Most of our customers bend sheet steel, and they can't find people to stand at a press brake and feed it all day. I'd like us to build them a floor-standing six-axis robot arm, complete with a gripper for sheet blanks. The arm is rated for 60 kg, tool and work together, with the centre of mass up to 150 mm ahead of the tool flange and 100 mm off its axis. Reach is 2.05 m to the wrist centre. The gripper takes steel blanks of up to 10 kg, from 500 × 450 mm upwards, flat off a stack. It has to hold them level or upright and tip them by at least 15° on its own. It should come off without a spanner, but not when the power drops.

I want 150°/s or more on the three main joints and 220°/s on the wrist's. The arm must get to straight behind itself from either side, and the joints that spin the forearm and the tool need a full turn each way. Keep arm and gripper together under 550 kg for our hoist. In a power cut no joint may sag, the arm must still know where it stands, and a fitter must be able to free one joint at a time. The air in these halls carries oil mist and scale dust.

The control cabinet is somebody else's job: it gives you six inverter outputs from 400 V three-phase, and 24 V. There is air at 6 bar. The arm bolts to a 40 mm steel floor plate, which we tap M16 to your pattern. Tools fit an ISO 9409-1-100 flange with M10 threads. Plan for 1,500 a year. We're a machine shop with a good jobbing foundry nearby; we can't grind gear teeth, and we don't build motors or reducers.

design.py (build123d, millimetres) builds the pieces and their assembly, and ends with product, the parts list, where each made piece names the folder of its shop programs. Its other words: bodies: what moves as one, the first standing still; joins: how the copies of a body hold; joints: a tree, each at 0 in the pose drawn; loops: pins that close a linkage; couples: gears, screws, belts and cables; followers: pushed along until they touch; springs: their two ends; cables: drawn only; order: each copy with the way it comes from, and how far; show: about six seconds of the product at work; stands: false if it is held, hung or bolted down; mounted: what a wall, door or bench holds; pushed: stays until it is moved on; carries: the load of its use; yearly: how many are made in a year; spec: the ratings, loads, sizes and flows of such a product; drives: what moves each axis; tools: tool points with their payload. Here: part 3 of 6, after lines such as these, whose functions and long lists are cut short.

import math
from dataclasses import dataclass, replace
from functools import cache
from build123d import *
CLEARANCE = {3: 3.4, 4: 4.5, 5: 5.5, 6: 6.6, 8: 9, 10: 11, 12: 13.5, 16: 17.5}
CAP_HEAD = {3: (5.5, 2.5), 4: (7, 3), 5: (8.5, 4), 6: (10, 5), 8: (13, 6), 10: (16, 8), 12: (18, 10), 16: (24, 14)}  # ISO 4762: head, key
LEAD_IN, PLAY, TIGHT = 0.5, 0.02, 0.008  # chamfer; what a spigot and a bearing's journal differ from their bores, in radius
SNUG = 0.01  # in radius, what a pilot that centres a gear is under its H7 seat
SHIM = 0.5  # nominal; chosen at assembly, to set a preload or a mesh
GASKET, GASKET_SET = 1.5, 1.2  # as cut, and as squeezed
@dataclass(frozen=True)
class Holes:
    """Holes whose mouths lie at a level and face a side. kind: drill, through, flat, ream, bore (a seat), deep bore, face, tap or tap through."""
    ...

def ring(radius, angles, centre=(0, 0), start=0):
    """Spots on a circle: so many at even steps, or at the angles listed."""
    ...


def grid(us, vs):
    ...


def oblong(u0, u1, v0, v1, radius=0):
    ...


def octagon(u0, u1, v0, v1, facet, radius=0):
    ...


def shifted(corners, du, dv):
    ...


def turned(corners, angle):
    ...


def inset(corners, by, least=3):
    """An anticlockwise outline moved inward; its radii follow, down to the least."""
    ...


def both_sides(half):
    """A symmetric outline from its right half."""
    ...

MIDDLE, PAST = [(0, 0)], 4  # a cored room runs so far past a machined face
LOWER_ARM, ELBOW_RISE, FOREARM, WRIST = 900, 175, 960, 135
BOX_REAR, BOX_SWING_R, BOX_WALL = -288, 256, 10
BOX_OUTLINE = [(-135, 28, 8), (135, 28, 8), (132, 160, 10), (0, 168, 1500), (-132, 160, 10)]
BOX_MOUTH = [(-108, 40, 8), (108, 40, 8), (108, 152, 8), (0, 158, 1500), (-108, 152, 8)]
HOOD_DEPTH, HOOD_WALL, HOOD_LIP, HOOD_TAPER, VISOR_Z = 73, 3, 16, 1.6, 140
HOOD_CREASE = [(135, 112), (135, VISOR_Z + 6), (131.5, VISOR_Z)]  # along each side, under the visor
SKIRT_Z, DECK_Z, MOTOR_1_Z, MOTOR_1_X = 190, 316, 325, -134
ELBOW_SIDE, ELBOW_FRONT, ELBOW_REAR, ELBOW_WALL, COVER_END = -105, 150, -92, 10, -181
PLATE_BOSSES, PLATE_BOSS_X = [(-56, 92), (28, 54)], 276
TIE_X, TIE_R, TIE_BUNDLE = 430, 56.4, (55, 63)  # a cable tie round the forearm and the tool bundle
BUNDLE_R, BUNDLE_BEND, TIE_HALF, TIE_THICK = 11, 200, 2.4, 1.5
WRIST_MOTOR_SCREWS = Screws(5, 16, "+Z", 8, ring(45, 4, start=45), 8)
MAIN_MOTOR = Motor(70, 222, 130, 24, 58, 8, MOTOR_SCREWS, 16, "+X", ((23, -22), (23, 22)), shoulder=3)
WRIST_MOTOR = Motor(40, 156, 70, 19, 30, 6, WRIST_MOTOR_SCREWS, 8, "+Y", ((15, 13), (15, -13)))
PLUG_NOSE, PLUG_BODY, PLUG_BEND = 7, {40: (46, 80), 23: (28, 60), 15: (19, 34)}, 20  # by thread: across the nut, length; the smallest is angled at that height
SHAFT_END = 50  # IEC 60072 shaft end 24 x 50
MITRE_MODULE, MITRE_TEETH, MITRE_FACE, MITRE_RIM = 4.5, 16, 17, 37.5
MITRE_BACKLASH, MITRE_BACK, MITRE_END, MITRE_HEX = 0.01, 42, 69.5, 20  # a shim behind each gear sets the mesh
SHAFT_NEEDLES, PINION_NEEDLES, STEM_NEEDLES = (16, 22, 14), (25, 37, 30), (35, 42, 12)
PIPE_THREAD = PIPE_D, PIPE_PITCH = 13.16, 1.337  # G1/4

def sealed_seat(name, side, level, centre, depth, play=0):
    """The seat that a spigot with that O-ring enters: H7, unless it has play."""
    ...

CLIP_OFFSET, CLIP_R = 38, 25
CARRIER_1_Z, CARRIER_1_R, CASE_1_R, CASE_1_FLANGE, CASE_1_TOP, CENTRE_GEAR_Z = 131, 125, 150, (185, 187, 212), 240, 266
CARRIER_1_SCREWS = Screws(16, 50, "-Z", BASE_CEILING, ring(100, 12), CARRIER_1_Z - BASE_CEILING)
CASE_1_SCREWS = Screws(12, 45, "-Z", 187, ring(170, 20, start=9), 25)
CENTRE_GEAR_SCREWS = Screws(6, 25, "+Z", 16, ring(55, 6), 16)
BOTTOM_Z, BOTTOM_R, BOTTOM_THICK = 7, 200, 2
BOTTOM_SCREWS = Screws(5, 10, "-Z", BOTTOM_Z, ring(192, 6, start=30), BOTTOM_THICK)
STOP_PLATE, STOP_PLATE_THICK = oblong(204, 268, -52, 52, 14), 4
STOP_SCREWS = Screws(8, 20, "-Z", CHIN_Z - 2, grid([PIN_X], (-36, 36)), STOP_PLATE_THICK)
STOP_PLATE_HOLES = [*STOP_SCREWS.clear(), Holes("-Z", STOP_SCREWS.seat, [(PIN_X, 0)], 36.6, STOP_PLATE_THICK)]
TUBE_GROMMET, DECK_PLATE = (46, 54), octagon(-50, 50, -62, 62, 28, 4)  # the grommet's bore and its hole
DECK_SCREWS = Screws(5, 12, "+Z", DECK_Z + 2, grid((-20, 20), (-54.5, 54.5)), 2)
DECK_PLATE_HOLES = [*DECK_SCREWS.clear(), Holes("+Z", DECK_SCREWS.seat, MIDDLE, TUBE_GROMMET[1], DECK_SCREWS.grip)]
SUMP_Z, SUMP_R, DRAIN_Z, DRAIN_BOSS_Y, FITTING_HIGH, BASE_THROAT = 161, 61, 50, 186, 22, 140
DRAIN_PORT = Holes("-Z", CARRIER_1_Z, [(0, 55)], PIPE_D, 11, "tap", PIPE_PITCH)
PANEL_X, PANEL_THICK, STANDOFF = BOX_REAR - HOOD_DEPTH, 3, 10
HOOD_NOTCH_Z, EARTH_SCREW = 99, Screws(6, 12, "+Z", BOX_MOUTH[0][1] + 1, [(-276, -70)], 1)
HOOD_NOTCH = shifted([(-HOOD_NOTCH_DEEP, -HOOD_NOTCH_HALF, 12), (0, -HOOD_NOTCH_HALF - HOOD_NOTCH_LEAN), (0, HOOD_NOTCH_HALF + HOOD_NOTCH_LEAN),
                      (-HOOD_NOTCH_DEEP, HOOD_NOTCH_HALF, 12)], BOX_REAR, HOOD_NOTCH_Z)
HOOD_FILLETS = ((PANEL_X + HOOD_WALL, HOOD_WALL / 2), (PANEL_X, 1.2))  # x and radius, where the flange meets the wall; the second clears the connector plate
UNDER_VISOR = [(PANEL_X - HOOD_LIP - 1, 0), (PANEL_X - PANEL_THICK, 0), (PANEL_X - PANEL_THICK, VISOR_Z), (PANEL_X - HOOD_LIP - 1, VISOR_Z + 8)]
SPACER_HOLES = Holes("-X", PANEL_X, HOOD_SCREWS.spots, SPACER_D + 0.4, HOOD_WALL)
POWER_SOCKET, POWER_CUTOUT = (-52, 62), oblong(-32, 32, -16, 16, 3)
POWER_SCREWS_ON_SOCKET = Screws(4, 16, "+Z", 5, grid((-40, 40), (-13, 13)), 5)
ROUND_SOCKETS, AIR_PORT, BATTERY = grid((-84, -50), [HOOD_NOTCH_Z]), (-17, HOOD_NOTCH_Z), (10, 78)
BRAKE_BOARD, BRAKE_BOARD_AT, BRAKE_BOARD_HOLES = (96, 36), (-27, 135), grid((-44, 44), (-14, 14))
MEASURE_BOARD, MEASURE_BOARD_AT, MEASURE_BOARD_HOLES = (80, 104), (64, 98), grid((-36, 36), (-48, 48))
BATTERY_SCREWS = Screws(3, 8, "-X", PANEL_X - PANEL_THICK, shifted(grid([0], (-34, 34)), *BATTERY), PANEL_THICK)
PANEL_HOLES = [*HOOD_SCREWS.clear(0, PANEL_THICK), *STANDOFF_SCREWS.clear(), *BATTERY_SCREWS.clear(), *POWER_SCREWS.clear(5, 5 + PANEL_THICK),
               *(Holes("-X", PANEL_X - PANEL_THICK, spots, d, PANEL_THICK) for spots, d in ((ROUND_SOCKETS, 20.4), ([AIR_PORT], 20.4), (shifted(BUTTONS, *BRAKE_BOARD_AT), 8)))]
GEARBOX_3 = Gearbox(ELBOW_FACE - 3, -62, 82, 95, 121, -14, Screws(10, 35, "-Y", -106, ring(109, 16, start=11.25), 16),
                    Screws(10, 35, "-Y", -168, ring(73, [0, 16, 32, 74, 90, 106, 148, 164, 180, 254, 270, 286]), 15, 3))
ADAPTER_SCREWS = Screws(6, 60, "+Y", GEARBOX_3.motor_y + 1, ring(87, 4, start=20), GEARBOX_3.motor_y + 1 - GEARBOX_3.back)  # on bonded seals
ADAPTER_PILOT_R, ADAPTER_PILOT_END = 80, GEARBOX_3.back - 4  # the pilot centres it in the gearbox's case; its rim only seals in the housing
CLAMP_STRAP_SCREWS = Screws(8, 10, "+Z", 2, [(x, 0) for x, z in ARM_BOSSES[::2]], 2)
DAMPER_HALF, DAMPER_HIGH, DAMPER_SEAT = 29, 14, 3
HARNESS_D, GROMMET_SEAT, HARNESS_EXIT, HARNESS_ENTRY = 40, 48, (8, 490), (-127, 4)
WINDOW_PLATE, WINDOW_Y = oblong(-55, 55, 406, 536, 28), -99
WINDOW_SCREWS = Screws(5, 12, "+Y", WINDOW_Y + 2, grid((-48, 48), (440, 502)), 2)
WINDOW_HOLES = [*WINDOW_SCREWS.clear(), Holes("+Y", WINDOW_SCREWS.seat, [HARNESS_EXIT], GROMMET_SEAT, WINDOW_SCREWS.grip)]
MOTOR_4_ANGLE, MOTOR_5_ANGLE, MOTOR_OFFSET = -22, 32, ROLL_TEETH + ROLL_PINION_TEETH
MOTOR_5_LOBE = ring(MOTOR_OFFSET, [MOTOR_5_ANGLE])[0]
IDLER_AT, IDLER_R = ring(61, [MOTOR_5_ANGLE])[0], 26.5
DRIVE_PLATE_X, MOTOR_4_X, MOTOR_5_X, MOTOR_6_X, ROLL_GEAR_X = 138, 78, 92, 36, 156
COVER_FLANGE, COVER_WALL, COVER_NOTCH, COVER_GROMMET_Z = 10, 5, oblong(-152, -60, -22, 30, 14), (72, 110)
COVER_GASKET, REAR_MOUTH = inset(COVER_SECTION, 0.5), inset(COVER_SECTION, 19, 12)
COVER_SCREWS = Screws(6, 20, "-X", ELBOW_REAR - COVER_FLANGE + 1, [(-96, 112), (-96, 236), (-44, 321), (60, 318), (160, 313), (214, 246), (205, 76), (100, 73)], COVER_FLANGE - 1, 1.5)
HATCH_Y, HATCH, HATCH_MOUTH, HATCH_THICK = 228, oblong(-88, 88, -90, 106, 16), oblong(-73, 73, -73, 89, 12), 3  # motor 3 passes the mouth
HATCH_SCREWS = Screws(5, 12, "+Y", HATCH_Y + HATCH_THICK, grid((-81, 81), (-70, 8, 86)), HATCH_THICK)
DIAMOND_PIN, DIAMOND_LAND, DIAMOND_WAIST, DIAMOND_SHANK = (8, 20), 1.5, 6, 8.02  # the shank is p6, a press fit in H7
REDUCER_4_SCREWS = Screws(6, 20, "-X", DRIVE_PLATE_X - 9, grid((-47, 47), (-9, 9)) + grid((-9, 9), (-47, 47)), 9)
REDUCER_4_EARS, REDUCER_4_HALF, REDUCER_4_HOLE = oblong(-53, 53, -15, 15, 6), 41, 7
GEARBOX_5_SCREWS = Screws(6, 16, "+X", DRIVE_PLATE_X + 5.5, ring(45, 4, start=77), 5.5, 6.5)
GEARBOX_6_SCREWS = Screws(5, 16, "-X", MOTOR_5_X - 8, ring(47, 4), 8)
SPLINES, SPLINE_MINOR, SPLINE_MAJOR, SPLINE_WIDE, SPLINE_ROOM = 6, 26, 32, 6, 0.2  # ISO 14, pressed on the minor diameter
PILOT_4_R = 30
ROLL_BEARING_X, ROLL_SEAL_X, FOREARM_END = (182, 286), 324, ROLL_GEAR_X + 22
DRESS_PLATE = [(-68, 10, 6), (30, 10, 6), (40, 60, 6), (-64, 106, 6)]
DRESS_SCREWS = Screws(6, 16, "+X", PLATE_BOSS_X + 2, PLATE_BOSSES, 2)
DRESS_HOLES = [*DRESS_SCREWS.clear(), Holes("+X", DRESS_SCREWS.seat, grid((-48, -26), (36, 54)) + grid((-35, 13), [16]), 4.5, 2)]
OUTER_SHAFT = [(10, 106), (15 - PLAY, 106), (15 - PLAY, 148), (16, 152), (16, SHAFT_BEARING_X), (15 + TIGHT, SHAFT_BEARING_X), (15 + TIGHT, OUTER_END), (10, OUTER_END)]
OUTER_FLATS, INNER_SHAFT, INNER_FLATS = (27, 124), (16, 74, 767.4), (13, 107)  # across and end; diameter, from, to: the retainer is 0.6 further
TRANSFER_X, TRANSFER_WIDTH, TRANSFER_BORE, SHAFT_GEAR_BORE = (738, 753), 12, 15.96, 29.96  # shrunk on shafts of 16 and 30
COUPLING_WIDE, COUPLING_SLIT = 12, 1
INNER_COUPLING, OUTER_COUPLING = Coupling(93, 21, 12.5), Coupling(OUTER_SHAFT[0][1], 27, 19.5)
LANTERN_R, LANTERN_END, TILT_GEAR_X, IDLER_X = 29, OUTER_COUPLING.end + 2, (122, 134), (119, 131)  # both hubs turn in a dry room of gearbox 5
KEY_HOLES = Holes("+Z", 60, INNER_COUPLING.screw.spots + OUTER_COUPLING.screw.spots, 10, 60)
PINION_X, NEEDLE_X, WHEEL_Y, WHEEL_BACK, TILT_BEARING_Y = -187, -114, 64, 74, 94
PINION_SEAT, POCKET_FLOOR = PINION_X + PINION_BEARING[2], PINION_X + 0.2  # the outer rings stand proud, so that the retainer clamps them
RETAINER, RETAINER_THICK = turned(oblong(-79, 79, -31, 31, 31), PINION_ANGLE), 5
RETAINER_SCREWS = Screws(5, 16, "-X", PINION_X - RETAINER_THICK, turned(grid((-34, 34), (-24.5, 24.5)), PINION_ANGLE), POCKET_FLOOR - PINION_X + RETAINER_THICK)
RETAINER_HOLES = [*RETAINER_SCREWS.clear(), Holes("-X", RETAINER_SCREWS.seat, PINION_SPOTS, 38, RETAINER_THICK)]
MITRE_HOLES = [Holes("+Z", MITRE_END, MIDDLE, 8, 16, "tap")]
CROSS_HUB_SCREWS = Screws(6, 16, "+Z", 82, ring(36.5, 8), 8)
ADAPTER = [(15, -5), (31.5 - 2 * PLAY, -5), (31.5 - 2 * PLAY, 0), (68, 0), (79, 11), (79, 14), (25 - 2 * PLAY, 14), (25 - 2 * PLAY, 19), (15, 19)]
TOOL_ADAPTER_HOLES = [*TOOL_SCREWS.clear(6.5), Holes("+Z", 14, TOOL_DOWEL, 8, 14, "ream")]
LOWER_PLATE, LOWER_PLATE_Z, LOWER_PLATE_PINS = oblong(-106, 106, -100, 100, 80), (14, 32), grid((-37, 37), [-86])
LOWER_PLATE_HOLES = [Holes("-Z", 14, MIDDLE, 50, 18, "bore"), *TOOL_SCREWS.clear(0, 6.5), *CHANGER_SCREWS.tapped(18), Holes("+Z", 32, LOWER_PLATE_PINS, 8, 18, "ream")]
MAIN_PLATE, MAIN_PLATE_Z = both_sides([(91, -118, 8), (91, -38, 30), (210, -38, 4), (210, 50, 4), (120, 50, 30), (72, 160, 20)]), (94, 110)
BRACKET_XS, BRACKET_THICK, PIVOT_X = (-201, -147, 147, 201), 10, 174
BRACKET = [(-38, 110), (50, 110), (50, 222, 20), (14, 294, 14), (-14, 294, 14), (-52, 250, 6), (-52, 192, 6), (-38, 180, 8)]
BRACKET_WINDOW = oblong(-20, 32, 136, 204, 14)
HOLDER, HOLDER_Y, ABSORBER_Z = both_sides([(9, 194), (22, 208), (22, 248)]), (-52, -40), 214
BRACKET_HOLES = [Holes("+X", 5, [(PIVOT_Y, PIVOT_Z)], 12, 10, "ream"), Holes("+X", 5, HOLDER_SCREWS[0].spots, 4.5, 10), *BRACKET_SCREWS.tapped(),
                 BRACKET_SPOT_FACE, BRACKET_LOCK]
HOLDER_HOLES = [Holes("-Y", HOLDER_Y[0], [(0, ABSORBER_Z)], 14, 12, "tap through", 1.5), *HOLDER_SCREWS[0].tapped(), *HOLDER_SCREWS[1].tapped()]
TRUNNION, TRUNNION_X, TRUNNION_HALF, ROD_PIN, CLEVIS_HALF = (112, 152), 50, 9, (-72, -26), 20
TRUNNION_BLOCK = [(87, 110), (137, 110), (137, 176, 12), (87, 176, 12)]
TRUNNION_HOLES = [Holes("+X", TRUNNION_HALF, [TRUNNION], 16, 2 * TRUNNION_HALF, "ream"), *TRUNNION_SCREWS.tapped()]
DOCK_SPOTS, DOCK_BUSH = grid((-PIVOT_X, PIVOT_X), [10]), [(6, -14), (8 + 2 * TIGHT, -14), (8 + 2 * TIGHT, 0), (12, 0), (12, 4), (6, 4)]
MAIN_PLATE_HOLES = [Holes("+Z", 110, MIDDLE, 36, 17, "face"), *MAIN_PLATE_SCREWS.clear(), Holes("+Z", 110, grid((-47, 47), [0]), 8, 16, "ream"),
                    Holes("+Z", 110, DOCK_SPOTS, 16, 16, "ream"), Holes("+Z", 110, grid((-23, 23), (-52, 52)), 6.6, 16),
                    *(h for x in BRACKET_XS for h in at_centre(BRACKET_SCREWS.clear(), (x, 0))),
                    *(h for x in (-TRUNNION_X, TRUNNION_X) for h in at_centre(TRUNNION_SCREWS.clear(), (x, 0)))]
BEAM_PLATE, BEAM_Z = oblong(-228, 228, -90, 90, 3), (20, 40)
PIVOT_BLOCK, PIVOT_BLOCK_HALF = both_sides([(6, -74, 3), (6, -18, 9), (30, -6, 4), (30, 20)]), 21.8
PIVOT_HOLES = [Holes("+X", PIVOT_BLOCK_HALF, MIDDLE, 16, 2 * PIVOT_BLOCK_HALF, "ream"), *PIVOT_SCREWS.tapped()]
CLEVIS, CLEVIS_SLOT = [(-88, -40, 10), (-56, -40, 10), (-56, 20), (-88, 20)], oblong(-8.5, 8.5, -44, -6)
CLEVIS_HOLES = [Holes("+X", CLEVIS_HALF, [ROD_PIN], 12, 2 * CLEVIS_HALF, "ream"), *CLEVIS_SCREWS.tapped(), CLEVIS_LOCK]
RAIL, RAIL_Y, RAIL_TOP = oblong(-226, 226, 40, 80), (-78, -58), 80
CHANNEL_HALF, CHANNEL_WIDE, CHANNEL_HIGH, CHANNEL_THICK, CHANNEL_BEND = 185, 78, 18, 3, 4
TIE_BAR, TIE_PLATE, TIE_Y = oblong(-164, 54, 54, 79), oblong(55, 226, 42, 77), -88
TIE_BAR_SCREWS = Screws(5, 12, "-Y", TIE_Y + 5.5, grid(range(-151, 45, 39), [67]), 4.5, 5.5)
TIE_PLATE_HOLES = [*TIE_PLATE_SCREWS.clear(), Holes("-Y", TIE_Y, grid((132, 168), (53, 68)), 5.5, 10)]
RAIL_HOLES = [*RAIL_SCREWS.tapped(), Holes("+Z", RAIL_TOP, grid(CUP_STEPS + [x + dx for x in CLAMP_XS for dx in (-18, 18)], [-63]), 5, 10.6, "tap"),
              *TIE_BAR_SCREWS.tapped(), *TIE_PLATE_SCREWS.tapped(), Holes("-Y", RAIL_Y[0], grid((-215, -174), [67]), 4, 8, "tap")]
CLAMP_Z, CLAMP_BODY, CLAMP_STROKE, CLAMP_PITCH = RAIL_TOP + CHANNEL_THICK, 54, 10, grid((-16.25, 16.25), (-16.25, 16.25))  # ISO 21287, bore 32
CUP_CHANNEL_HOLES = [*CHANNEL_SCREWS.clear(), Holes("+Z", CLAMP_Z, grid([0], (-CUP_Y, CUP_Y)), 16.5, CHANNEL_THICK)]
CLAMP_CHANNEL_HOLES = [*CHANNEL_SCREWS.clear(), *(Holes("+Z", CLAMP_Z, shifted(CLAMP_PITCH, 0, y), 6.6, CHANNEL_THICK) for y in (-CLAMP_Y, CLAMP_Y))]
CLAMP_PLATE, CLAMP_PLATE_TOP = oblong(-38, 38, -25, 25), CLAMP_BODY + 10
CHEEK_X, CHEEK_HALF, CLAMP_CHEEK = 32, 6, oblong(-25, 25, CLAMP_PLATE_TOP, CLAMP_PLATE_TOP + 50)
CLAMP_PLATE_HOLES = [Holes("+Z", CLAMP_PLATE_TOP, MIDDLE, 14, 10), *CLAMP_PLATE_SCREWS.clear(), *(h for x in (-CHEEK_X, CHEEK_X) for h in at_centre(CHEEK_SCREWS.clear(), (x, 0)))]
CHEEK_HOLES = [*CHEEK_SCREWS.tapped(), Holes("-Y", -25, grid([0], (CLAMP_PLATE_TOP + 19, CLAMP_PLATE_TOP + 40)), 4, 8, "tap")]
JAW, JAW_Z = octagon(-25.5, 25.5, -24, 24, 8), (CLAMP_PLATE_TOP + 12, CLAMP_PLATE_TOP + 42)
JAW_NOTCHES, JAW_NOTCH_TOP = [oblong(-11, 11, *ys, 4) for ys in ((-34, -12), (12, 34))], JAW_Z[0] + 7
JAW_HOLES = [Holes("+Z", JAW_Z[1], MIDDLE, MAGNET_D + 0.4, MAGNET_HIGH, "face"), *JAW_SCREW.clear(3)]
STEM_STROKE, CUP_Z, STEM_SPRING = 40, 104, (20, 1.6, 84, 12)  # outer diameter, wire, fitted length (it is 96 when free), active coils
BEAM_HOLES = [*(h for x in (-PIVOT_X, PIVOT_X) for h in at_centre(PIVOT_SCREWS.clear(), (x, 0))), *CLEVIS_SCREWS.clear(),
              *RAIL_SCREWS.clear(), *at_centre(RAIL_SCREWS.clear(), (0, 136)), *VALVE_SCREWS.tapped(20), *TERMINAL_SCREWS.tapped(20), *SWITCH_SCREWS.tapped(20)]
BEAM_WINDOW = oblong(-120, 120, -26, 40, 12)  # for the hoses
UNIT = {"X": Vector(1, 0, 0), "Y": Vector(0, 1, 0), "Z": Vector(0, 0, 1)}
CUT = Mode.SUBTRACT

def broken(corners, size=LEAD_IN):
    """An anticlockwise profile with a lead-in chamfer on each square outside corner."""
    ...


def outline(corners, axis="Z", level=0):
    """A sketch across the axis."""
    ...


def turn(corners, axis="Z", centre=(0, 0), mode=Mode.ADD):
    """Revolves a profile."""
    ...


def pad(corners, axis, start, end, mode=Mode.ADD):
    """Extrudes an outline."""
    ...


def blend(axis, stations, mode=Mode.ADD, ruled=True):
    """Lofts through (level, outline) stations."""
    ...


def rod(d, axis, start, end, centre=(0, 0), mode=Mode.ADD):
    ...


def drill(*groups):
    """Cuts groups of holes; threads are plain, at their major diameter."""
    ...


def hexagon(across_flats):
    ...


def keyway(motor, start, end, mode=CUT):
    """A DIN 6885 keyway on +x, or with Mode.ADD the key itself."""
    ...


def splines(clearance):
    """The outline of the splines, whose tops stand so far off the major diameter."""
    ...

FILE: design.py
def mitre_point(rise, share, across=0):
    """A point so far above the pitch cone at the heel, drawn toward the apex to that share of its distance."""
    pitch_r, lean = MITRE_MODULE * MITRE_TEETH / 2, math.sqrt(0.5)
    return Vector(pitch_r + rise * lean, across, pitch_r - rise * lean) * share


def mitre_flank(share, side):
    """Points of a flank of the gap on +x: the root, where the tooth flares, then the spherical involute from the base cone to the tip."""
    length, pitch = mitre_point(0, 1).length, math.pi / 4
    base = math.asin(math.sin(pitch) * math.cos(math.radians(20)))
    root, tip = (pitch + math.atan(k * MITRE_MODULE / length) for k in (-1.25, 1.15))

    def involute(cone):
        return math.acos(math.cos(cone) / math.cos(base)) / math.sin(base) - math.acos(math.tan(base) / math.tan(cone)) if cone > base else 0.2 * (cone - base)

    def on_flank(cone):
        gap = (math.pi / 2 + MITRE_BACKLASH / MITRE_MODULE) / MITRE_TEETH - involute(pitch) + involute(cone)
        return Vector(math.sin(cone) * math.cos(gap), side * math.sin(cone) * math.sin(gap), math.cos(cone)) * length * share

    return [on_flank(cone) for cone in (root, *(base + (tip - base) * k / 6 for k in range(7)))]


def mitre_blank():
    toe = 1 - MITRE_FACE / mitre_point(0, 1).length
    rim = [mitre_point(rise * MITRE_MODULE, share) for rise, share in ((-1.6, toe), (1, toe), (1, 1), (-1.6, 1))]
    crown = rim[2]
    rim[2:3] = [p + (crown - p) * ((MITRE_RIM - p.X) / (crown.X - p.X)) for p in rim[1::2]]  # the crown is turned off
    return [(0, rim[0].Z), *((p.X, p.Z) for p in rim), (rim[-1].X, MITRE_BACK), (11.4, MITRE_BACK), (11.4, MITRE_END - 1.5), (9.5, MITRE_END), (0, MITRE_END)]


def make_mitre_gear():
    def gap(share):
        cone = mitre_point(0, 1)
        left, right = ([p * (cone.dot(cone) * share / p.dot(cone)) for p in mitre_flank(share, side)] for side in (1, -1))
        return Wire([Edge.make_line(*left[:2]), Edge.make_spline(left[1:]), Edge.make_line(left[-1], right[-1]),
                     Edge.make_spline(right[:0:-1]), Edge.make_line(right[1], right[0]), Edge.make_line(right[0], left[0])])

    with BuildPart() as gear:
        turn(mitre_blank())
        with PolarLocations(0, MITRE_TEETH):
            add(Solid.make_loft([gap(0.62), gap(1.04)], ruled=True), mode=CUT)
        extrude(outline(oblong(-15, 15, -15, 15), "Z", MITRE_BACK) - outline(hexagon(MITRE_HEX + 2 * TIGHT), "Z", MITRE_BACK), 30, dir=UNIT["Z"], mode=CUT)
        drill(*MITRE_HOLES)
    return gear.part

# ================================================================ sheet, moulded pieces and boards
def make_bottom_plate():
    with BuildPart() as plate:
        rod(2 * BOTTOM_R, "Z", BOTTOM_Z, BOTTOM_Z + BOTTOM_THICK)
        drill(*BOTTOM_SCREWS.clear())
    return plate.part


def make_connector_plate():
    with BuildPart() as plate:
        pad(inset(BOX_OUTLINE, 6), "X", PANEL_X - PANEL_THICK, PANEL_X)
        pad(shifted(POWER_CUTOUT, *POWER_SOCKET), "X", PANEL_X - PANEL_THICK, PANEL_X, CUT)
        drill(*PANEL_HOLES)
    return plate.part


def make_stop_plate():
    with BuildPart() as plate:
        pad(STOP_PLATE, "Z", STOP_SCREWS.seat, STOP_SCREWS.seat + STOP_PLATE_THICK)
        drill(*STOP_PLATE_HOLES)
    return plate.part


def make_hatch():
    with BuildPart() as hatch:
        pad(HATCH, "Y", HATCH_Y, HATCH_Y + HATCH_THICK)
        drill(*HATCH_SCREWS.clear())
    return hatch.part


def make_hatch_gasket():
    with BuildPart() as gasket:
        pad(HATCH, "Y", HATCH_Y, HATCH_Y + GASKET)
        pad(HATCH_MOUTH, "Y", HATCH_Y, HATCH_Y + GASKET, CUT)
        drill(*HATCH_SCREWS.clear())
    return gasket.part


def make_cover_gasket():
    with BuildPart() as gasket:
        pad(COVER_GASKET, "X", ELBOW_REAR - GASKET, ELBOW_REAR)
        pad(REAR_MOUTH, "X", ELBOW_REAR - GASKET, ELBOW_REAR, CUT)
        drill(*COVER_SCREWS.clear(1))
    return gasket.part


def make_window_plate():
    with BuildPart() as plate:
        pad(WINDOW_PLATE, "Y", WINDOW_Y, WINDOW_SCREWS.seat)
        drill(*WINDOW_HOLES)
    return plate.part


def make_deck_plate():
    with BuildPart() as plate:
        pad(DECK_PLATE, "Z", DECK_Z, DECK_SCREWS.seat)
        drill(*DECK_PLATE_HOLES)
    return plate.part


def make_dress_plate():
    with BuildPart() as plate:
        pad(DRESS_PLATE, "X", PLATE_BOSS_X, DRESS_SCREWS.seat)
        drill(*DRESS_HOLES)
    return plate.part


def make_bearing_retainer():
    with BuildPart() as plate:
        pad(RETAINER, "X", RETAINER_SCREWS.seat, PINION_X)
        drill(*RETAINER_HOLES)
    return plate.part


def hood_stations():
    """The hood's outside, its inside, and the recess behind its rear flange."""
    end, flange = PANEL_X - HOOD_LIP, PANEL_X + HOOD_WALL
    return ([(BOX_REAR, BOX_OUTLINE), (end, inset(BOX_OUTLINE, HOOD_TAPER))],
            [(BOX_REAR, inset(BOX_OUTLINE, HOOD_WALL)), (flange, inset(BOX_OUTLINE, HOOD_WALL + 1.3))],
            [(flange, inset(BOX_MOUTH, -1)), (PANEL_X, inset(BOX_MOUTH, -0.9))],
            [(PANEL_X, inset(BOX_OUTLINE, HOOD_WALL + 1.6)), (end, inset(BOX_OUTLINE, HOOD_WALL + 1.3))])


def make_rear_hood():
    outside, *hollows = hood_stations()
    with BuildPart() as hood:
        blend("X", outside)
        for stations in hollows:
            blend("X", stations, CUT)
        for x, radius in HOOD_FILLETS:
            flange = hood.faces().filter_by(Plane.YZ).filter_by_position(Axis.X, x - 0.1, x + 0.1)[0]
            fillet(flange.outer_wire().edges(), radius)
        for side in (1, -1):
            blend("X", [(x, [(side * (y - taper), z) for y, z in HOOD_CREASE]) for (x, _), taper in zip(outside, (0, HOOD_TAPER))], CUT)
        pad(UNDER_VISOR, "Y", -140, 140, CUT)
        pad(HOOD_NOTCH, "Y", 120, 140, CUT)  # for the tool bundle
        drill(SPACER_HOLES)
    return hood.part


def make_damper():
    with BuildPart() as damper:
        blend("Z", [(z, oblong(-w, w, -w, w, 5)) for z, w in ((0, DAMPER_HALF), (DAMPER_HIGH, DAMPER_HALF - 3))])
        turn([(0, 0), (4.4, 0), (4.5, DAMPER_SEAT), (9, DAMPER_SEAT), (9.5, DAMPER_HIGH), (0, DAMPER_HIGH)], mode=CUT)
    return damper.part


def board(size, holes):
    with BuildPart() as plate:
        with BuildSketch():
            Rectangle(*size)
            with Locations(holes):
                Circle(1.6, mode=CUT)
        extrude(amount=1.6)
    return plate.part


def make_brake_board():
    return board(BRAKE_BOARD, BRAKE_BOARD_HOLES)


def make_measurement_board():
    return board(MEASURE_BOARD, MEASURE_BOARD_HOLES)


# ================================================================ gripper
def make_tool_adapter():
    with BuildPart() as adapter:
        turn(broken(ADAPTER))
        drill(*TOOL_ADAPTER_HOLES)
    return adapter.part


def make_lower_plate():
    with BuildPart() as plate:
        pad(LOWER_PLATE, "Z", *LOWER_PLATE_Z)
        drill(*LOWER_PLATE_HOLES)
    return plate.part


def make_main_plate():
    with BuildPart() as plate:
        pad(MAIN_PLATE, "Z", *MAIN_PLATE_Z)
        drill(*MAIN_PLATE_HOLES)
    return plate.part


def make_docking_bush():
    with BuildPart() as bush:
        turn(broken(DOCK_BUSH))
    return bush.part


def make_side_bracket():
    with BuildPart() as bracket:
        pad(BRACKET, "X", -BRACKET_THICK / 2, BRACKET_THICK / 2)
        pad(BRACKET_WINDOW, "X", -BRACKET_THICK, BRACKET_THICK, CUT)
        drill(*BRACKET_HOLES)
    return bracket.part


def make_absorber_holder():
    with BuildPart() as holder:
        pad(HOLDER, "Y", *HOLDER_Y)
        drill(*HOLDER_HOLES)
    return holder.part


def make_trunnion_block():
    with BuildPart() as block:
        pad(TRUNNION_BLOCK, "X", -TRUNNION_HALF, TRUNNION_HALF)
        drill(*TRUNNION_HOLES)
    return block.part


def make_pivot_block():
    with BuildPart() as block:
        pad(PIVOT_BLOCK, "X", -PIVOT_BLOCK_HALF, PIVOT_BLOCK_HALF)
        drill(*PIVOT_HOLES)
    return block.part


def make_clevis():
    with BuildPart() as clevis:
        pad(CLEVIS, "X", -CLEVIS_HALF, CLEVIS_HALF)
        pad(CLEVIS_SLOT, "Y", -100, 0, CUT)
        drill(*CLEVIS_HOLES)
    return clevis.part


def make_beam_plate():
    with BuildPart() as beam:
        pad(BEAM_PLATE, "Z", *BEAM_Z)
        pad(BEAM_WINDOW, "Z", *BEAM_Z, CUT)
        drill(*BEAM_HOLES)
    return beam.part


def make_beam_rail():
    with BuildPart() as rail:
        pad(RAIL, "Y", *RAIL_Y)
        drill(*RAIL_HOLES)
    return rail.part


def make_tie_bar():
    with BuildPart() as bar:
        pad(TIE_BAR, "Y", TIE_Y, RAIL_Y[0])
        drill(*TIE_BAR_SCREWS.clear())
    return bar.part


def make_tie_plate():
    with BuildPart() as plate:
        pad(TIE_PLATE, "Y", TIE_Y, RAIL_Y[0])
        drill(*TIE_PLATE_HOLES)
    return plate.part


def channel(holes):
    half, top, t = CHANNEL_WIDE / 2, RAIL_TOP + CHANNEL_HIGH, CHANNEL_THICK
    with BuildPart() as part:
        pad(both_sides([(half, RAIL_TOP, CHANNEL_BEND + t), (half, top), (half - t, top), (half - t, RAIL_TOP + t, CHANNEL_BEND)]), "Y", -CHANNEL_HALF, CHANNEL_HALF)
        drill(*holes)
    return part.part


def make_cup_channel():
    return channel(CUP_CHANNEL_HOLES)


def make_clamp_channel():
    return channel(CLAMP_CHANNEL_HOLES)


def make_clamp_plate():
    with BuildPart() as plate:
        pad(CLAMP_PLATE, "Z", CLAMP_BODY, CLAMP_PLATE_TOP)
        drill(*CLAMP_PLATE_HOLES)
    return plate.part


def make_clamp_cheek():
    with BuildPart() as cheek:
        pad(CLAMP_CHEEK, "X", -CHEEK_HALF, CHEEK_HALF)
        drill(*CHEEK_HOLES)
    return cheek.part


def make_clamp_jaw():
    with BuildPart() as jaw:
        pad(JAW, "Z", *JAW_Z)
        for notch in JAW_NOTCHES:
            pad(notch, "Z", JAW_Z[0], JAW_NOTCH_TOP, CUT)
        drill(*JAW_HOLES)
    return jaw.part


def make_stem_spring():
    outer, wire, length, coils = STEM_SPRING
    closed = wire + 0.2  # the pitch of each end coil
    extra = length - wire - closed * (coils + 2)
    angles = range(0, 360 * (coils + 2) + 1, 30)
    with BuildPart() as spring:
        with BuildLine() as coil:
            Spline([(x, y, wire / 2 + closed * a / 360 + extra * min(max((a / 360 - 1) / coils, 0), 1)) for a, (x, y) in zip(angles, ring((outer - wire) / 2, angles))])
        with BuildSketch(Plane(coil.line @ 0, z_dir=coil.line % 0)):
            Circle(wire / 2)
        sweep(is_frenet=True)
    return spring.part


# ================================================================ bought: servo motors, each with rotor, bearings, brake and resolver
def motor_section(m):
    """A square with a flute at each corner for the flange's screws."""
    h, flute = m.half, m.screws.spots[0][0] - CAP_HEAD[m.screws.size][0] / 2 - 2
    quarter = [(h, flute - 4, 1), (h - 4, flute, 1), (flute, flute, 0.12 * h), (flute, h - 4, 1), (flute - 4, h, 1)]
    return [(u * c - v * s, u * s + v * c, r) for c, s in ((1, 0), (0, 1), (-1, 0), (0, -1)) for u, v, r in quarter]


def motor_bearing_levels(m):
    return 4, m.joint - 14


def make_motor_stator(m):
    h, r = m.half, m.shaft / 2
    with BuildPart() as stator:
        pad(octagon(-h, h, -h, h, 0.16 * h), "Z", 0, m.flange)
        pad(motor_section(m), "Z", m.flange, m.joint)
        turn(broken(oblong(0, m.pilot / 2 - SNUG, -m.flange * 0.4, 1)))
        if m.shaft == MAIN_MOTOR.shaft:
            turn(oblong(m.pilot / 2 - 1.6, h, -4.5, -2), mode=CUT)  # O-ring groove
            pad(both_sides([(h / 2 + 3, h - 1), (h / 2 - 3, h + 14, 3)]), "Z", m.sunk + m.flange + 2, m.joint)  # duct for the winding's leads
            with Locations([(x, side * y, (m.sunk + m.joint) / 2 + 6) for x in (-h, h) for side in (1, -1) for y in (19, 27, 35)]):
                Box(9, 4.5, m.joint - m.sunk - 28, mode=CUT)  # cooling ribs
        turn([(0, -10), (r + m.shoulder + 0.3, -10), (r + m.shoulder + 0.3, 4), (2 * r, 4), (2 * r, 20), (0.56 * h + 0.6, 20), (0.56 * h + 0.6, m.joint - 18),
              (2 * r, m.joint - 18), (2 * r, m.joint), (0, m.joint)], mode=CUT)
        drill(*m.screws.clear())
    return stator.part


def shaft_end_thread(m):
    return [Holes("-Z", -m.reach, MIDDLE, 8, 19, "tap")] if m is MAIN_MOTOR else []


def make_motor_rotor(m):
    r, collar, core = m.shaft / 2, m.shaft / 2 + m.shoulder + 3, 0.56 * m.half
    with BuildPart() as rotor:
        turn(broken([(0, -m.reach), (r, -m.reach), (r, 16.1), (collar, 16.1), (collar, 23), (core, 23), (core, m.joint - 21), (collar, m.joint - 21),
                     (collar, m.joint - 14.1), (r, m.joint - 14.1), (r, m.length - 8), (0, m.length - 8)]))
        if m.shoulder:
            rod(m.shaft + 2 * m.shoulder, "Z", SHAFT_END - m.reach, m.joint - 1)
        keyway(m, 3 - m.reach, -0.4 * m.reach, Mode.ADD)
        drill(*shaft_end_thread(m))
    return rotor.part


def make_ring(bore, outside, start, end):
    with BuildPart() as part:
        turn(oblong(bore / 2, outside / 2, start, end))
    return part.part


def make_motor_bearing(m):
    return make_ring(m.shaft + 2 * m.shoulder + 0.06, 2 * m.shaft, 0, 12)


def make_motor_brake(m):
    return make_ring(m.shaft + 0.6, 1.5 * m.half, m.joint, m.joint + 0.36 * m.half)


def make_motor_resolver(m):
    return make_ring(m.shaft + 0.6, 0.9 * m.half, m.joint + 0.36 * m.half, m.length - 7)


def make_motor_cap(m):
    h, box = m.half, max(m.half / 2, 24)
    with BuildPart() as cap:
        pad(motor_section(m), "Z", m.joint, m.length)
        blend("Z", [(z, oblong(-w, w, -w, w)) for z, w in ((m.joint, h - 1), (m.joint + 2, h + 1), (m.length - 8, h + 1), (m.length, h - 4))], Mode.INTERSECT)
        pad(oblong(-box, box, h - 6, h + 16, 3), "Z", min(m.joint, m.length - 34), m.length - 3)
        pad(motor_section(m), "Z", 0, m.joint, CUT)
        rod(1.6 * h, "Z", m.joint, m.length - 4, mode=CUT)
        drill(*m.sockets)
    return cap.part


def plug_tail(thread, out=0):
    """Where the lead is, so far out of its plug."""
    length = PLUG_BODY[thread][1] + out
    return (0, -length, PLUG_BEND) if thread == min(PLUG_BODY) else (0, 0, length)


def make_motor_plug(thread):
    across, length = PLUG_BODY[thread]
    r = across / 2 - 1.5
    with BuildPart() as plug:
        turn(broken([(0, -PLUG_NOSE), (thread / 2, -PLUG_NOSE), (thread / 2, 0), (across / 2, 0), (across / 2, across / 2), (0, across / 2)]))
        if thread == min(PLUG_BODY):
            pad(oblong(-r, r, -r, r, 3), "Z", across / 2, PLUG_BEND + r)
            rod(2 * r - 1, "Y", -length, 0, (0, PLUG_BEND))
        else:
            turn([(0, 0), (r, 0), (r, length - 16), (r - 3, length - 12), (r - 3, length, 2), (0, length)])
    return plug.part


# ================================================================ bought: gearboxes
def make_hollow_case():
    flange_r, low, high = CASE_1_FLANGE
    r, inner = CASE_1_R - SNUG, CARRIER_1_R + 0.05
    with BuildPart() as case:
        turn(broken([(inner, 140), (r, 140), (r, low), (flange_r, low), (flange_r, high), (r, high), (r, CASE_1_TOP), (inner, CASE_1_TOP),
                     (inner, 210.05), (136, 210.05), (136, 164.95), (inner, 164.95)]))
        turn(oblong(CASE_1_R - 2.4, CASE_1_R, 222, 226), mode=CUT)
        drill(*CASE_1_SCREWS.clear())
    return case.part


def make_hollow_carrier():
    r = CARRIER_1_R - PLAY
    with BuildPart() as carrier:
        turn(broken([(40, CARRIER_1_Z), (r, CARRIER_1_Z), (r, 165), (135, 165), (135, 210), (r, 210), (r, CASE_1_TOP), (62.05, CASE_1_TOP),
                     (62.05, 228.05), (71, 228.05), (71, 211.95), (50, 211.95), (50, SUMP_Z + 16), (SUMP_R, SUMP_Z + 8), (SUMP_R, SUMP_Z), (40, SUMP_Z)]))
        drill(*CARRIER_1_SCREWS.tapped(), DRAIN_PORT)
        rod(10, "Z", CARRIER_1_Z, SUMP_Z, DRAIN_PORT.spots[0], CUT)
    return carrier.part


def make_hollow_input():
    with BuildPart() as sleeve:
        turn(broken([(41, -54), (70, -54), (70, -38), (62, -38), (62, 0), (46 - SNUG, 0), (46 - SNUG, 8), (41, 8)]))
        drill(*CENTRE_GEAR_SCREWS.tapped())
    return sleeve.part


def disc_pack(g):
    """Where the cycloid discs lie, in y."""
    return g.face + 0.3 * (g.back - g.face), g.face + 0.62 * (g.back - g.face)


def input_profile(room=0):
    """The input gear, from the motor's face."""
    return [(0, -120 - room), (20 + room, -120 - room), (20 + room, -108 + room), (14 + room, -108 + room), (14 + room, -68 - room), (21 + room, -68 - room), (21 + room, -13), (0, -13)]


def make_gearbox_case(g):
    (low, high), r, inner, seat = disc_pack(g), g.case_r - SNUG, g.carrier_r + 0.05, g.case_screws.seat
    with BuildPart() as case:
        turn(broken([(inner, g.face + 6), (r, g.face + 6), (r, seat), (g.flange_r, seat), (g.flange_r, seat + g.case_screws.grip), (r, seat + g.case_screws.grip),
                     (r, g.back), (inner, g.back), (inner, high + 0.05), (inner + 7, high + 0.05), (inner + 7, low - 0.05), (inner, low - 0.05)], 1), "Y")
        turn(oblong(g.case_r - 2.4, g.case_r, g.back - 25, g.back - 21), "Y", mode=CUT)
        drill(*g.case_screws.clear())
        if g is GEARBOX_3:
            turn(oblong(ADAPTER_PILOT_R, inner + 1, ADAPTER_PILOT_END, g.back), "Y")
            drill(Holes("+Y", g.back, MIDDLE, 2 * ADAPTER_PILOT_R, g.back - ADAPTER_PILOT_END, "bore"), *ADAPTER_SCREWS.tapped())
    return case.part


def make_gearbox_carrier(g):
    (low, high), r, end = disc_pack(g), g.carrier_r - PLAY, (ADAPTER_PILOT_END if g is GEARBOX_3 else g.back) - 1
    with BuildPart() as carrier:
        turn(broken([(0, g.face), (r, g.face), (r, low), (r + 6, low), (r + 6, high), (r, high), (r, end), (0, end)]), "Y")
        turn(shifted(input_profile(0.05), 0, g.motor_y), "Y", mode=CUT)
        drill(*g.carrier_screws.tapped())
    return carrier.part


def make_gearbox_input():
    with BuildPart() as gear:
        turn(broken(input_profile()))
        rod(MAIN_MOTOR.shaft, "Z", -60, 0, mode=CUT)
        keyway(MAIN_MOTOR, -58, 0)
    return gear.part


def small_input_profile(room=0):
    return [(0, -34 - room), (20 + room, -34 - room), (20 + room, -26 + room), (17 + room, -26 + room), (17 + room, -5 + 40 * room), (0, -5 + 40 * room)]


def make_small_input():
    with BuildPart() as gear:
        turn(broken(small_input_profile()))
        rod(WRIST_MOTOR.shaft, "Z", -31, 0, mode=CUT)
        keyway(WRIST_MOTOR, -30, 0)
    return gear.part


def motor_threads(x, centre=(0, 0)):
    return [Holes("-X", x, shifted(WRIST_MOTOR_SCREWS.spots, *centre), 5, 12, "tap through")]


def motor_seat(x, centre=(0, 0)):
    """A wrist gearbox's square flange, pilot and room for its input."""
    pad(shifted(octagon(-40, 40, -40, 40, 6.4), *centre), "X", x, x + 12)
    rod(WRIST_MOTOR.pilot, "X", x, x + 4, centre, CUT)
    turn([(r, x - z) for r, z in small_input_profile(0.05)], "X", centre, CUT)
    drill(*motor_threads(x, centre))


def roll_output_profile(room=0):
    return [(0, 113 - room), (30 + room, 113 - room), (30 + room, 134 + room), (20 + room, 134 + room), (20 + room, ROLL_GEAR_X),
            (SPLINE_MINOR / 2 + 2 * TIGHT, ROLL_GEAR_X), (SPLINE_MINOR / 2 + 2 * TIGHT, FOREARM_END - 0.5), (0, FOREARM_END - 0.5)]


def make_roll_reducer_case():
    with BuildPart() as case:
        turn(broken([(0, MOTOR_4_X + 12), (48, MOTOR_4_X + 12), (48, DRIVE_PLATE_X), (PILOT_4_R - PLAY, DRIVE_PLATE_X), (PILOT_4_R - PLAY, 148), (0, 148)]), "X")
        pad(oblong(-REDUCER_4_HALF, REDUCER_4_HALF, -REDUCER_4_HALF, REDUCER_4_HALF), "X", MOTOR_4_X, ELBOW_FRONT, Mode.INTERSECT)
        for angle in (0, 90):
            pad(turned(REDUCER_4_EARS, angle), "X", REDUCER_4_SCREWS.seat, DRIVE_PLATE_X)
        motor_seat(MOTOR_4_X)
        turn(roll_output_profile(0.05), "X", mode=CUT)
        drill(replace(REDUCER_4_SCREWS.clear()[0], d=REDUCER_4_HOLE))
    return case.part


ROLL_OUTPUT_THREAD = [Holes("+Z", FOREARM_END - 0.5, MIDDLE, 8, 16, "tap")]


def make_roll_reducer_output():
    with BuildPart() as output:
        turn(broken(roll_output_profile()))
        pad(splines(-0.3), "Z", ROLL_GEAR_X, FOREARM_END - 1.5)
        drill(*ROLL_OUTPUT_THREAD)
    return output.part


def sleeve_profile(room=0):
    low, high = TILT_GEAR_X[0] - room, TILT_GEAR_X[1] + room
    return [(0, OUTER_COUPLING.end), (22 + room, OUTER_COUPLING.end), (22 + room, low), (34 + room, low), (34 + room, high), (22 + room, high), (22 + room, 148), (0, 148)]


def make_tilt_gearbox_case():
    with BuildPart() as case:
        turn(broken([(0, MOTOR_5_X), (54, MOTOR_5_X), (54, DRIVE_PLATE_X), (35 - SNUG, DRIVE_PLATE_X), (35 - SNUG, 148), (0, 148)]), "X")
        extrude(Rot(MOTOR_5_ANGLE, 0, 0) * outline(oblong(-33, MOTOR_OFFSET + 33, -33, 33, 33), "X", MOTOR_5_X), 44, dir=UNIT["X"])
        motor_seat(MOTOR_5_X, MOTOR_5_LOBE)
        turn(sleeve_profile(0.05), "X", mode=CUT)
        turn(oblong(0, IDLER_R + 0.05, IDLER_X[0] - 0.05, IDLER_X[1] + 0.05), "X", IDLER_AT, CUT)
        rod(2 * LANTERN_R, "X", MOTOR_5_X, LANTERN_END, mode=CUT)
        drill(*GEARBOX_5_SCREWS.tapped(), *GEARBOX_6_SCREWS.tapped(), KEY_HOLES)
    return case.part


def make_tilt_gearbox_idler():
    with BuildPart() as gear:
        rod(2 * IDLER_R, "X", *IDLER_X)
    return gear.part


def flatted_bore(d, across, start, end):
    extrude(Plane.YZ.offset(start) * Face(Wire.make_circle(d / 2)) & outline(oblong(-d, d, PLAY - across / 2, across / 2 - PLAY), "X", start), end - start, dir=UNIT["X"], mode=CUT)


def clamp_hub(c, cross_slit):
    """Drawn shut. A slit along it and one across, at that x, free its upper jaw."""
    turn(broken(oblong(0, c.radius, c.start, c.end)), "X")
    pad(oblong(0, c.radius, -COUPLING_SLIT / 2, COUPLING_SLIT / 2), "X", c.start, c.end, CUT)
    pad(oblong(-c.radius, c.radius, -COUPLING_SLIT / 2, c.radius), "X", cross_slit, cross_slit + COUPLING_SLIT, CUT)
    drill(*c.screw.clear(), *c.thread)


def make_tilt_gearbox_output():
    with BuildPart() as sleeve:
        turn(sleeve_profile(), "X")
        clamp_hub(OUTER_COUPLING, OUTER_COUPLING.end)
        flatted_bore(2 * OUTER_SHAFT[1][0], OUTER_FLATS[0], OUTER_COUPLING.start, OUTER_FLATS[1])
        drill(sealed_seat("Shaft", "+X", 148, MIDDLE[0], 150 - OUTER_FLATS[1]))
    return sleeve.part


def planet_carrier_profile(room=0):
    return [(0, 70.5 - room), (30 + room, 70.5 - room), (30 + room, 82 + room), (17 + room, 82 + room), (17 + room, INNER_COUPLING.start), (0, INNER_COUPLING.start)]


def make_planetary_case():
    with BuildPart() as case:
        turn(broken([(0, MOTOR_6_X + 12), (39, MOTOR_6_X + 12), (39, MOTOR_5_X - 8), (53, MOTOR_5_X - 8), (53, MOTOR_5_X), (0, MOTOR_5_X)]), "X")
        motor_seat(MOTOR_6_X)
        turn(planet_carrier_profile(0.05), "X", mode=CUT)
        drill(*GEARBOX_6_SCREWS.clear())
    return case.part


def make_planetary_output():
    with BuildPart() as carrier:
        turn(planet_carrier_profile(), "X")
        clamp_hub(INNER_COUPLING, INNER_COUPLING.start - COUPLING_SLIT)
        flatted_bore(INNER_SHAFT[0], INNER_FLATS[0], INNER_SHAFT[1], INNER_COUPLING.end)
    return carrier.part


WHEEL_THREADS = CROSS_HUB_SCREWS.tapped(WHEEL_BACK - WHEEL_Y)


def make_hypoid_wheel(rim, holes):
    with BuildPart() as wheel:
        turn(broken([(29, WHEEL_Y), (48, WHEEL_Y), (50, 57.8), (rim, 53.3 + 0.09 * rim), (rim, WHEEL_BACK), (29, WHEEL_BACK)]))
        drill(*holes)
    return wheel.part

def make_hypoid_pinion():
    seat, end, collar = PINION_SEAT + SHIM, TRANSFER_X[0] - FOREARM, TRANSFER_X[1] + TRANSFER_WIDTH - FOREARM
    journal, neck = PINION_NEEDLES[0] / 2, NEEDLE_X + PINION_NEEDLES[2] + 1
    with BuildPart() as pinion:
        turn([(0, end), (7.5, end), (8, end + 0.5), (8, collar), (8.5, collar), (8.5, PINION_X - 0.5), (8.5 + TIGHT, PINION_X), (8.5 + TIGHT, seat),
              (journal, seat), (journal, neck), (9, -71, 3), (9, -67), (7, -46), (0, -46)], "X")
    return pinion.part


# ================================================================ bought: bearings, seals and fasteners
def raceway(size, taper, gap):
    bore, outside, width = size
    middle, depth = (bore + outside) / 4 + gap, (outside - bore) / 14
    if taper:
        return [(middle + depth, 0), (middle + depth, 0.1 * width), (middle - depth, 0.9 * width), (middle - depth, width)]
    return [(middle - depth / 2, 0), (middle - depth / 2, 0.2 * width), (middle + depth / 2, width / 2), (middle - depth / 2, 0.8 * width), (middle - depth / 2, width)]


def make_inner_ring(size, taper=False, holes=()):
    """With its rolling elements; a taper roller bearing's large end is at z = 0."""
    with BuildPart() as inner:
        turn(broken([(size[0] / 2, 0), *raceway(size, taper, -0.025), (size[0] / 2, size[2])]))
        drill(*holes)
    return inner.part


def make_outer_ring(size, taper=False, holes=()):
    with BuildPart() as outer:
        turn(broken([(size[1] / 2, 0), (size[1] / 2, size[2]), *raceway(size, taper, 0.025)[::-1]]))
        drill(*holes)
    return outer.part


def make_needle_bearing(size):
    """A drawn cup is oversize until its seat closes it."""
    return make_ring(size[0] + 0.06, size[1] + 0.07, 0, size[2])


def make_lip_seal(size):
    """DIN 3760, with the air side at z = 0."""
    r, h, w = size[0] / 2, (size[1] - size[0]) / 2, size[2]
    with BuildPart() as seal:
        turn([(r + a * h, b * w) for a, b in ((0.2, 0), (1, 0), (1, 0.9), (0.93, 1), (0.74, 1), (0.74, 0.28), (0.36, 0.28), (0.36, 0.92), (0.2, 0.92), (0, 0.72))])
    return seal.part


def make_o_ring(outside, cord):
    """Stretched onto its groove's floor; the bore squeezes it by a fifth."""
    with BuildPart() as seal:
        Torus(outside / 2 - 0.3 * cord, cord / 2)
    return seal.part


def make_screw(size, length):
    head, key = CAP_HEAD[size]
    with BuildPart() as screw:
        turn([(0, -length), (size / 2 - 0.5, -length), (size / 2, 0.5 - length), (size / 2, 0), (head / 2, 0), (head / 2, 0.9 * size), (head / 2 - 0.1 * size, size), (0, size)])
        pad(hexagon(key), "Z", 0.45 * size, size, CUT)
    return screw.part


def make_button_screw(size, length):
    with BuildPart() as screw:
        turn([(0, -length), (size / 2, -length), (size / 2, 0), (0.875 * size, 0), (0.75 * size, 0.55 * size, 0.4 * size), (0, 0.55 * size)])
        pad(hexagon(0.625 * size), "Z", 0.2 * size, size, CUT)
    return screw.part


def make_set_screw(size, length):
    with BuildPart() as screw:
        turn(broken(oblong(0, size / 2, -length, 0)))
        pad(hexagon(size / 2), "Z", -3, 0, CUT)
    return screw.part


def make_lock_nut():
    with BuildPart() as nut:  # KM 3
        turn([(8.5, 0), (12, 0), (14, 1.2), (14, 5), (8.5, 5)])
        with PolarLocations(14, 4):
            Box(4, 4, 12, mode=CUT)
    return nut.part


def make_circlip():
    with BuildPart() as clip:
        turn(oblong(27, 32.5, 0, 2))
        pad(oblong(0, 40, -7, 7), "Z", 0, 2, CUT)
    return clip.part


def make_dowel(d, length):
    with BuildPart() as pin:
        turn(broken(oblong(0, d / 2, 0, length)))
    return pin.part


def make_diamond_pin(d, length):
    r, shank, half = d / 2, DIAMOND_SHANK / 2, length / 2
    land = (DIAMOND_LAND / 2, math.sqrt((r - PLAY) ** 2 - (DIAMOND_LAND / 2) ** 2))
    with BuildPart() as pin:
        turn([(0, 0), (r - LEAD_IN, 0), (shank, LEAD_IN), (shank, half), (r - PLAY, half), (r - PLAY, length - 2 * LEAD_IN), (r - LEAD_IN, length), (0, length)])
        for angle in (0, 180):
            relief = [(DIAMOND_WAIST / 2, 0), (land[0], -land[1]), (land[0], -d), (d, -d), (d, d), (land[0], d), land]
            pad(turned(relief, angle), "Z", half, length, CUT)
    return pin.part


def make_nut(bore, across_flats, height):
    with BuildPart() as nut:
        pad(hexagon(across_flats), "Z", 0, height)
        rod(bore, "Z", 0, height, mode=CUT)
    return nut.part


def make_oil_plug():
    with BuildPart() as plug:
        turn(broken([(0, -8), (5, -8), (5, 0), (7, 0), (7, 3), (0, 3)]))
        pad(hexagon(5), "Z", -2, 3, CUT)
    return plug.part


def make_drain_plug():
    with BuildPart() as plug:
        turn(broken(oblong(0, PIPE_D / 2, -10, 0)))
        pad(hexagon(7), "Z", -5, 0, CUT)
    return plug.part


def make_drain_fitting():
    with BuildPart() as fitting:
        turn(broken(oblong(0, PIPE_D / 2, -9, FITTING_HIGH - 1)))
        pad(hexagon(17), "Z", 0, 6)
        pad(hexagon(16), "Z", 10, FITTING_HIGH)  # the union nut
        rod(7, "Z", -9, FITTING_HIGH, mode=CUT)
    return fitting.part


def make_sealing_cap(d, high):
    r = d / 2 + 0.15
    with BuildPart() as cap:
        turn([(0, 0), (r, 0), (r, high, 1), (r - 4, high, 1), (r - 5, 4, 1), (0, 4)])
    return cap.part


def make_buffer():
    with BuildPart() as buffer:
        turn([(0, -12), (3, -12), (3, 0), (10, 0), (9, 12, 3), (0, 12)])
    return buffer.part


def make_bundle_clamp():
    with BuildPart() as clamp:
        pad([(64, 0), (64, 2), (26, 2, 2), (26, 34, 14), (-26, 34, 14), (-26, 2, 2), (-64, 2), (-64, 0), (-24, 0, 4), (-24, 32, 12), (24, 32, 12), (24, 0, 4)], "Y", -9, 9)
        drill(*CLAMP_STRAP_SCREWS.clear())
    return clamp.part


# ================================================================ bought: electrics and air
def make_harness_clip():
    with BuildPart() as clip:  # DIN 3016, with its rubber lining
        pad(oblong(-8, CLIP_OFFSET, -7.5, 7.5, 3), "Z", 0, 2)
        rod(2 * CLIP_R - 0.4, "Y", -9, 9, (CLIP_OFFSET, CLIP_R))
        rod(2 * CLIP_R - 6, "Y", -9, 9, (CLIP_OFFSET, CLIP_R), CUT)
        rod(CLEARANCE[6], "Z", 0, 2, mode=CUT)
    return clip.part


def make_cable_tie():
    def loop(big, small):
        reach = math.hypot(*TIE_BUNDLE)
        apex = big * reach / (big - small)
        half = (apex + big) * math.tan(math.asin(big / apex))
        return turned([(apex, 0, small), (-big, half, big), (-big, -half, big)], math.degrees(math.atan2(*TIE_BUNDLE[::-1])))

    with BuildPart() as tie:
        pad(loop(TIE_R + TIE_THICK, BUNDLE_R + TIE_THICK), "X", TIE_X - TIE_HALF, TIE_X + TIE_HALF)
        pad(oblong(-TIE_R - 6, -TIE_R, -3, 3, 1), "X", TIE_X - 4, TIE_X + 4)
        pad(loop(TIE_R + 0.1, BUNDLE_R), "X", TIE_X - 4, TIE_X + 4, CUT)
    return tie.part


def make_bundle_tie():
    with BuildPart() as tie:
        turn(shifted(oblong(BUNDLE_R, BUNDLE_R + TIE_THICK, -TIE_HALF, TIE_HALF), -0.4, 0))  # pulled into the hoses
        pad(oblong(BUNDLE_R + 0.5, BUNDLE_R + 6, -3, 3, 1), "Z", -4, 4)
    return tie.part


def make_arm_grommet(bore=HARNESS_D, seat=GROMMET_SEAT):
    r, thick = seat / 2, WINDOW_SCREWS.grip
    with BuildPart() as grommet:
        turn([(bore / 2, -3, 2), (r + 3, -3), (r + 3, 0), (r, 0), (r, thick), (r + 3, thick), (r + 3, thick + 3), (bore / 2, thick + 3, 2)])
    return grommet.part


def make_cover_grommet():
    with BuildPart() as grommet:
        pad(inset(COVER_NOTCH, -0.3), "Z", *COVER_GROMMET_Z)
        pad(oblong(ELBOW_REAR, 0, -50, 50), "Z", *COVER_GROMMET_Z, CUT)
        rod(HARNESS_D, "Z", *COVER_GROMMET_Z, (HARNESS_ENTRY[0] + GASKET_SET, HARNESS_ENTRY[1]), CUT)
    return grommet.part


def make_hood_grommet():
    with BuildPart() as grommet:
        pad(HOOD_NOTCH, "Y", 129, 134)
        for y in (127, 134):
            pad(oblong(BOX_REAR - 40, BOX_REAR, HOOD_NOTCH_Z - 17, HOOD_NOTCH_Z + 17, 3), "Y", y, y + 2)
        rod(22, "Y", 127, 136, (BOX_REAR - 22, HOOD_NOTCH_Z), CUT)
    return grommet.part


def make_power_socket():
    with BuildPart() as socket:
        pad(oblong(-46, 46, -18, 18, 4), "Z", 0, 5)
        pad(inset(POWER_CUTOUT, 0.5), "Z", -18, 28)
        pad(inset(POWER_CUTOUT, 3), "Z", 16, 28, CUT)
        drill(*POWER_SCREWS_ON_SOCKET.clear(), Holes("+Z", 16, grid(range(-24, 25, 6), (-8, 0, 8)), 2.5, 8, "flat"))
    return socket.part


def make_round_socket(bore=16, floor=6):
    with BuildPart() as socket:
        turn(broken([(0, -16), (10, -16), (10, 0), (14, 0), (14, 4), (11.5, 4), (11.5, 22), (0, 22)]))
        rod(bore, "Z", floor, 22, mode=CUT)
    return socket.part


def make_air_port():
    with BuildPart() as port:  # M16 x 1.5 with a 24 degree cone
        turn([(4, -16), (10, -16), (10, 0), (13, 0), (13, 6), (8, 6), (8, 30), (6, 30), (4, 21)])
    return port.part


def make_battery():
    with BuildPart() as battery:
        pad(shifted(oblong(-9, 9, -29, 29, 4), *BATTERY), "X", PANEL_X, PANEL_X + 36)
        pad(shifted(oblong(-5, 5, -38, 38, 3), *BATTERY), "X", PANEL_X, PANEL_X + 6)  # ears with brass inserts, clear of the cells
        drill(*BATTERY_SCREWS.tapped(6))
    return battery.part


def make_button_boot():
    with BuildPart() as boot:
        turn([(0, -7.7), (1.8, -7.7), (2, 2), (3, 2), (3, -4), (5, -4), (5, -3), (4, -3), (4, 0), (5.5, 0), (4.5, 4, 2), (0, 4)])
    return boot.part
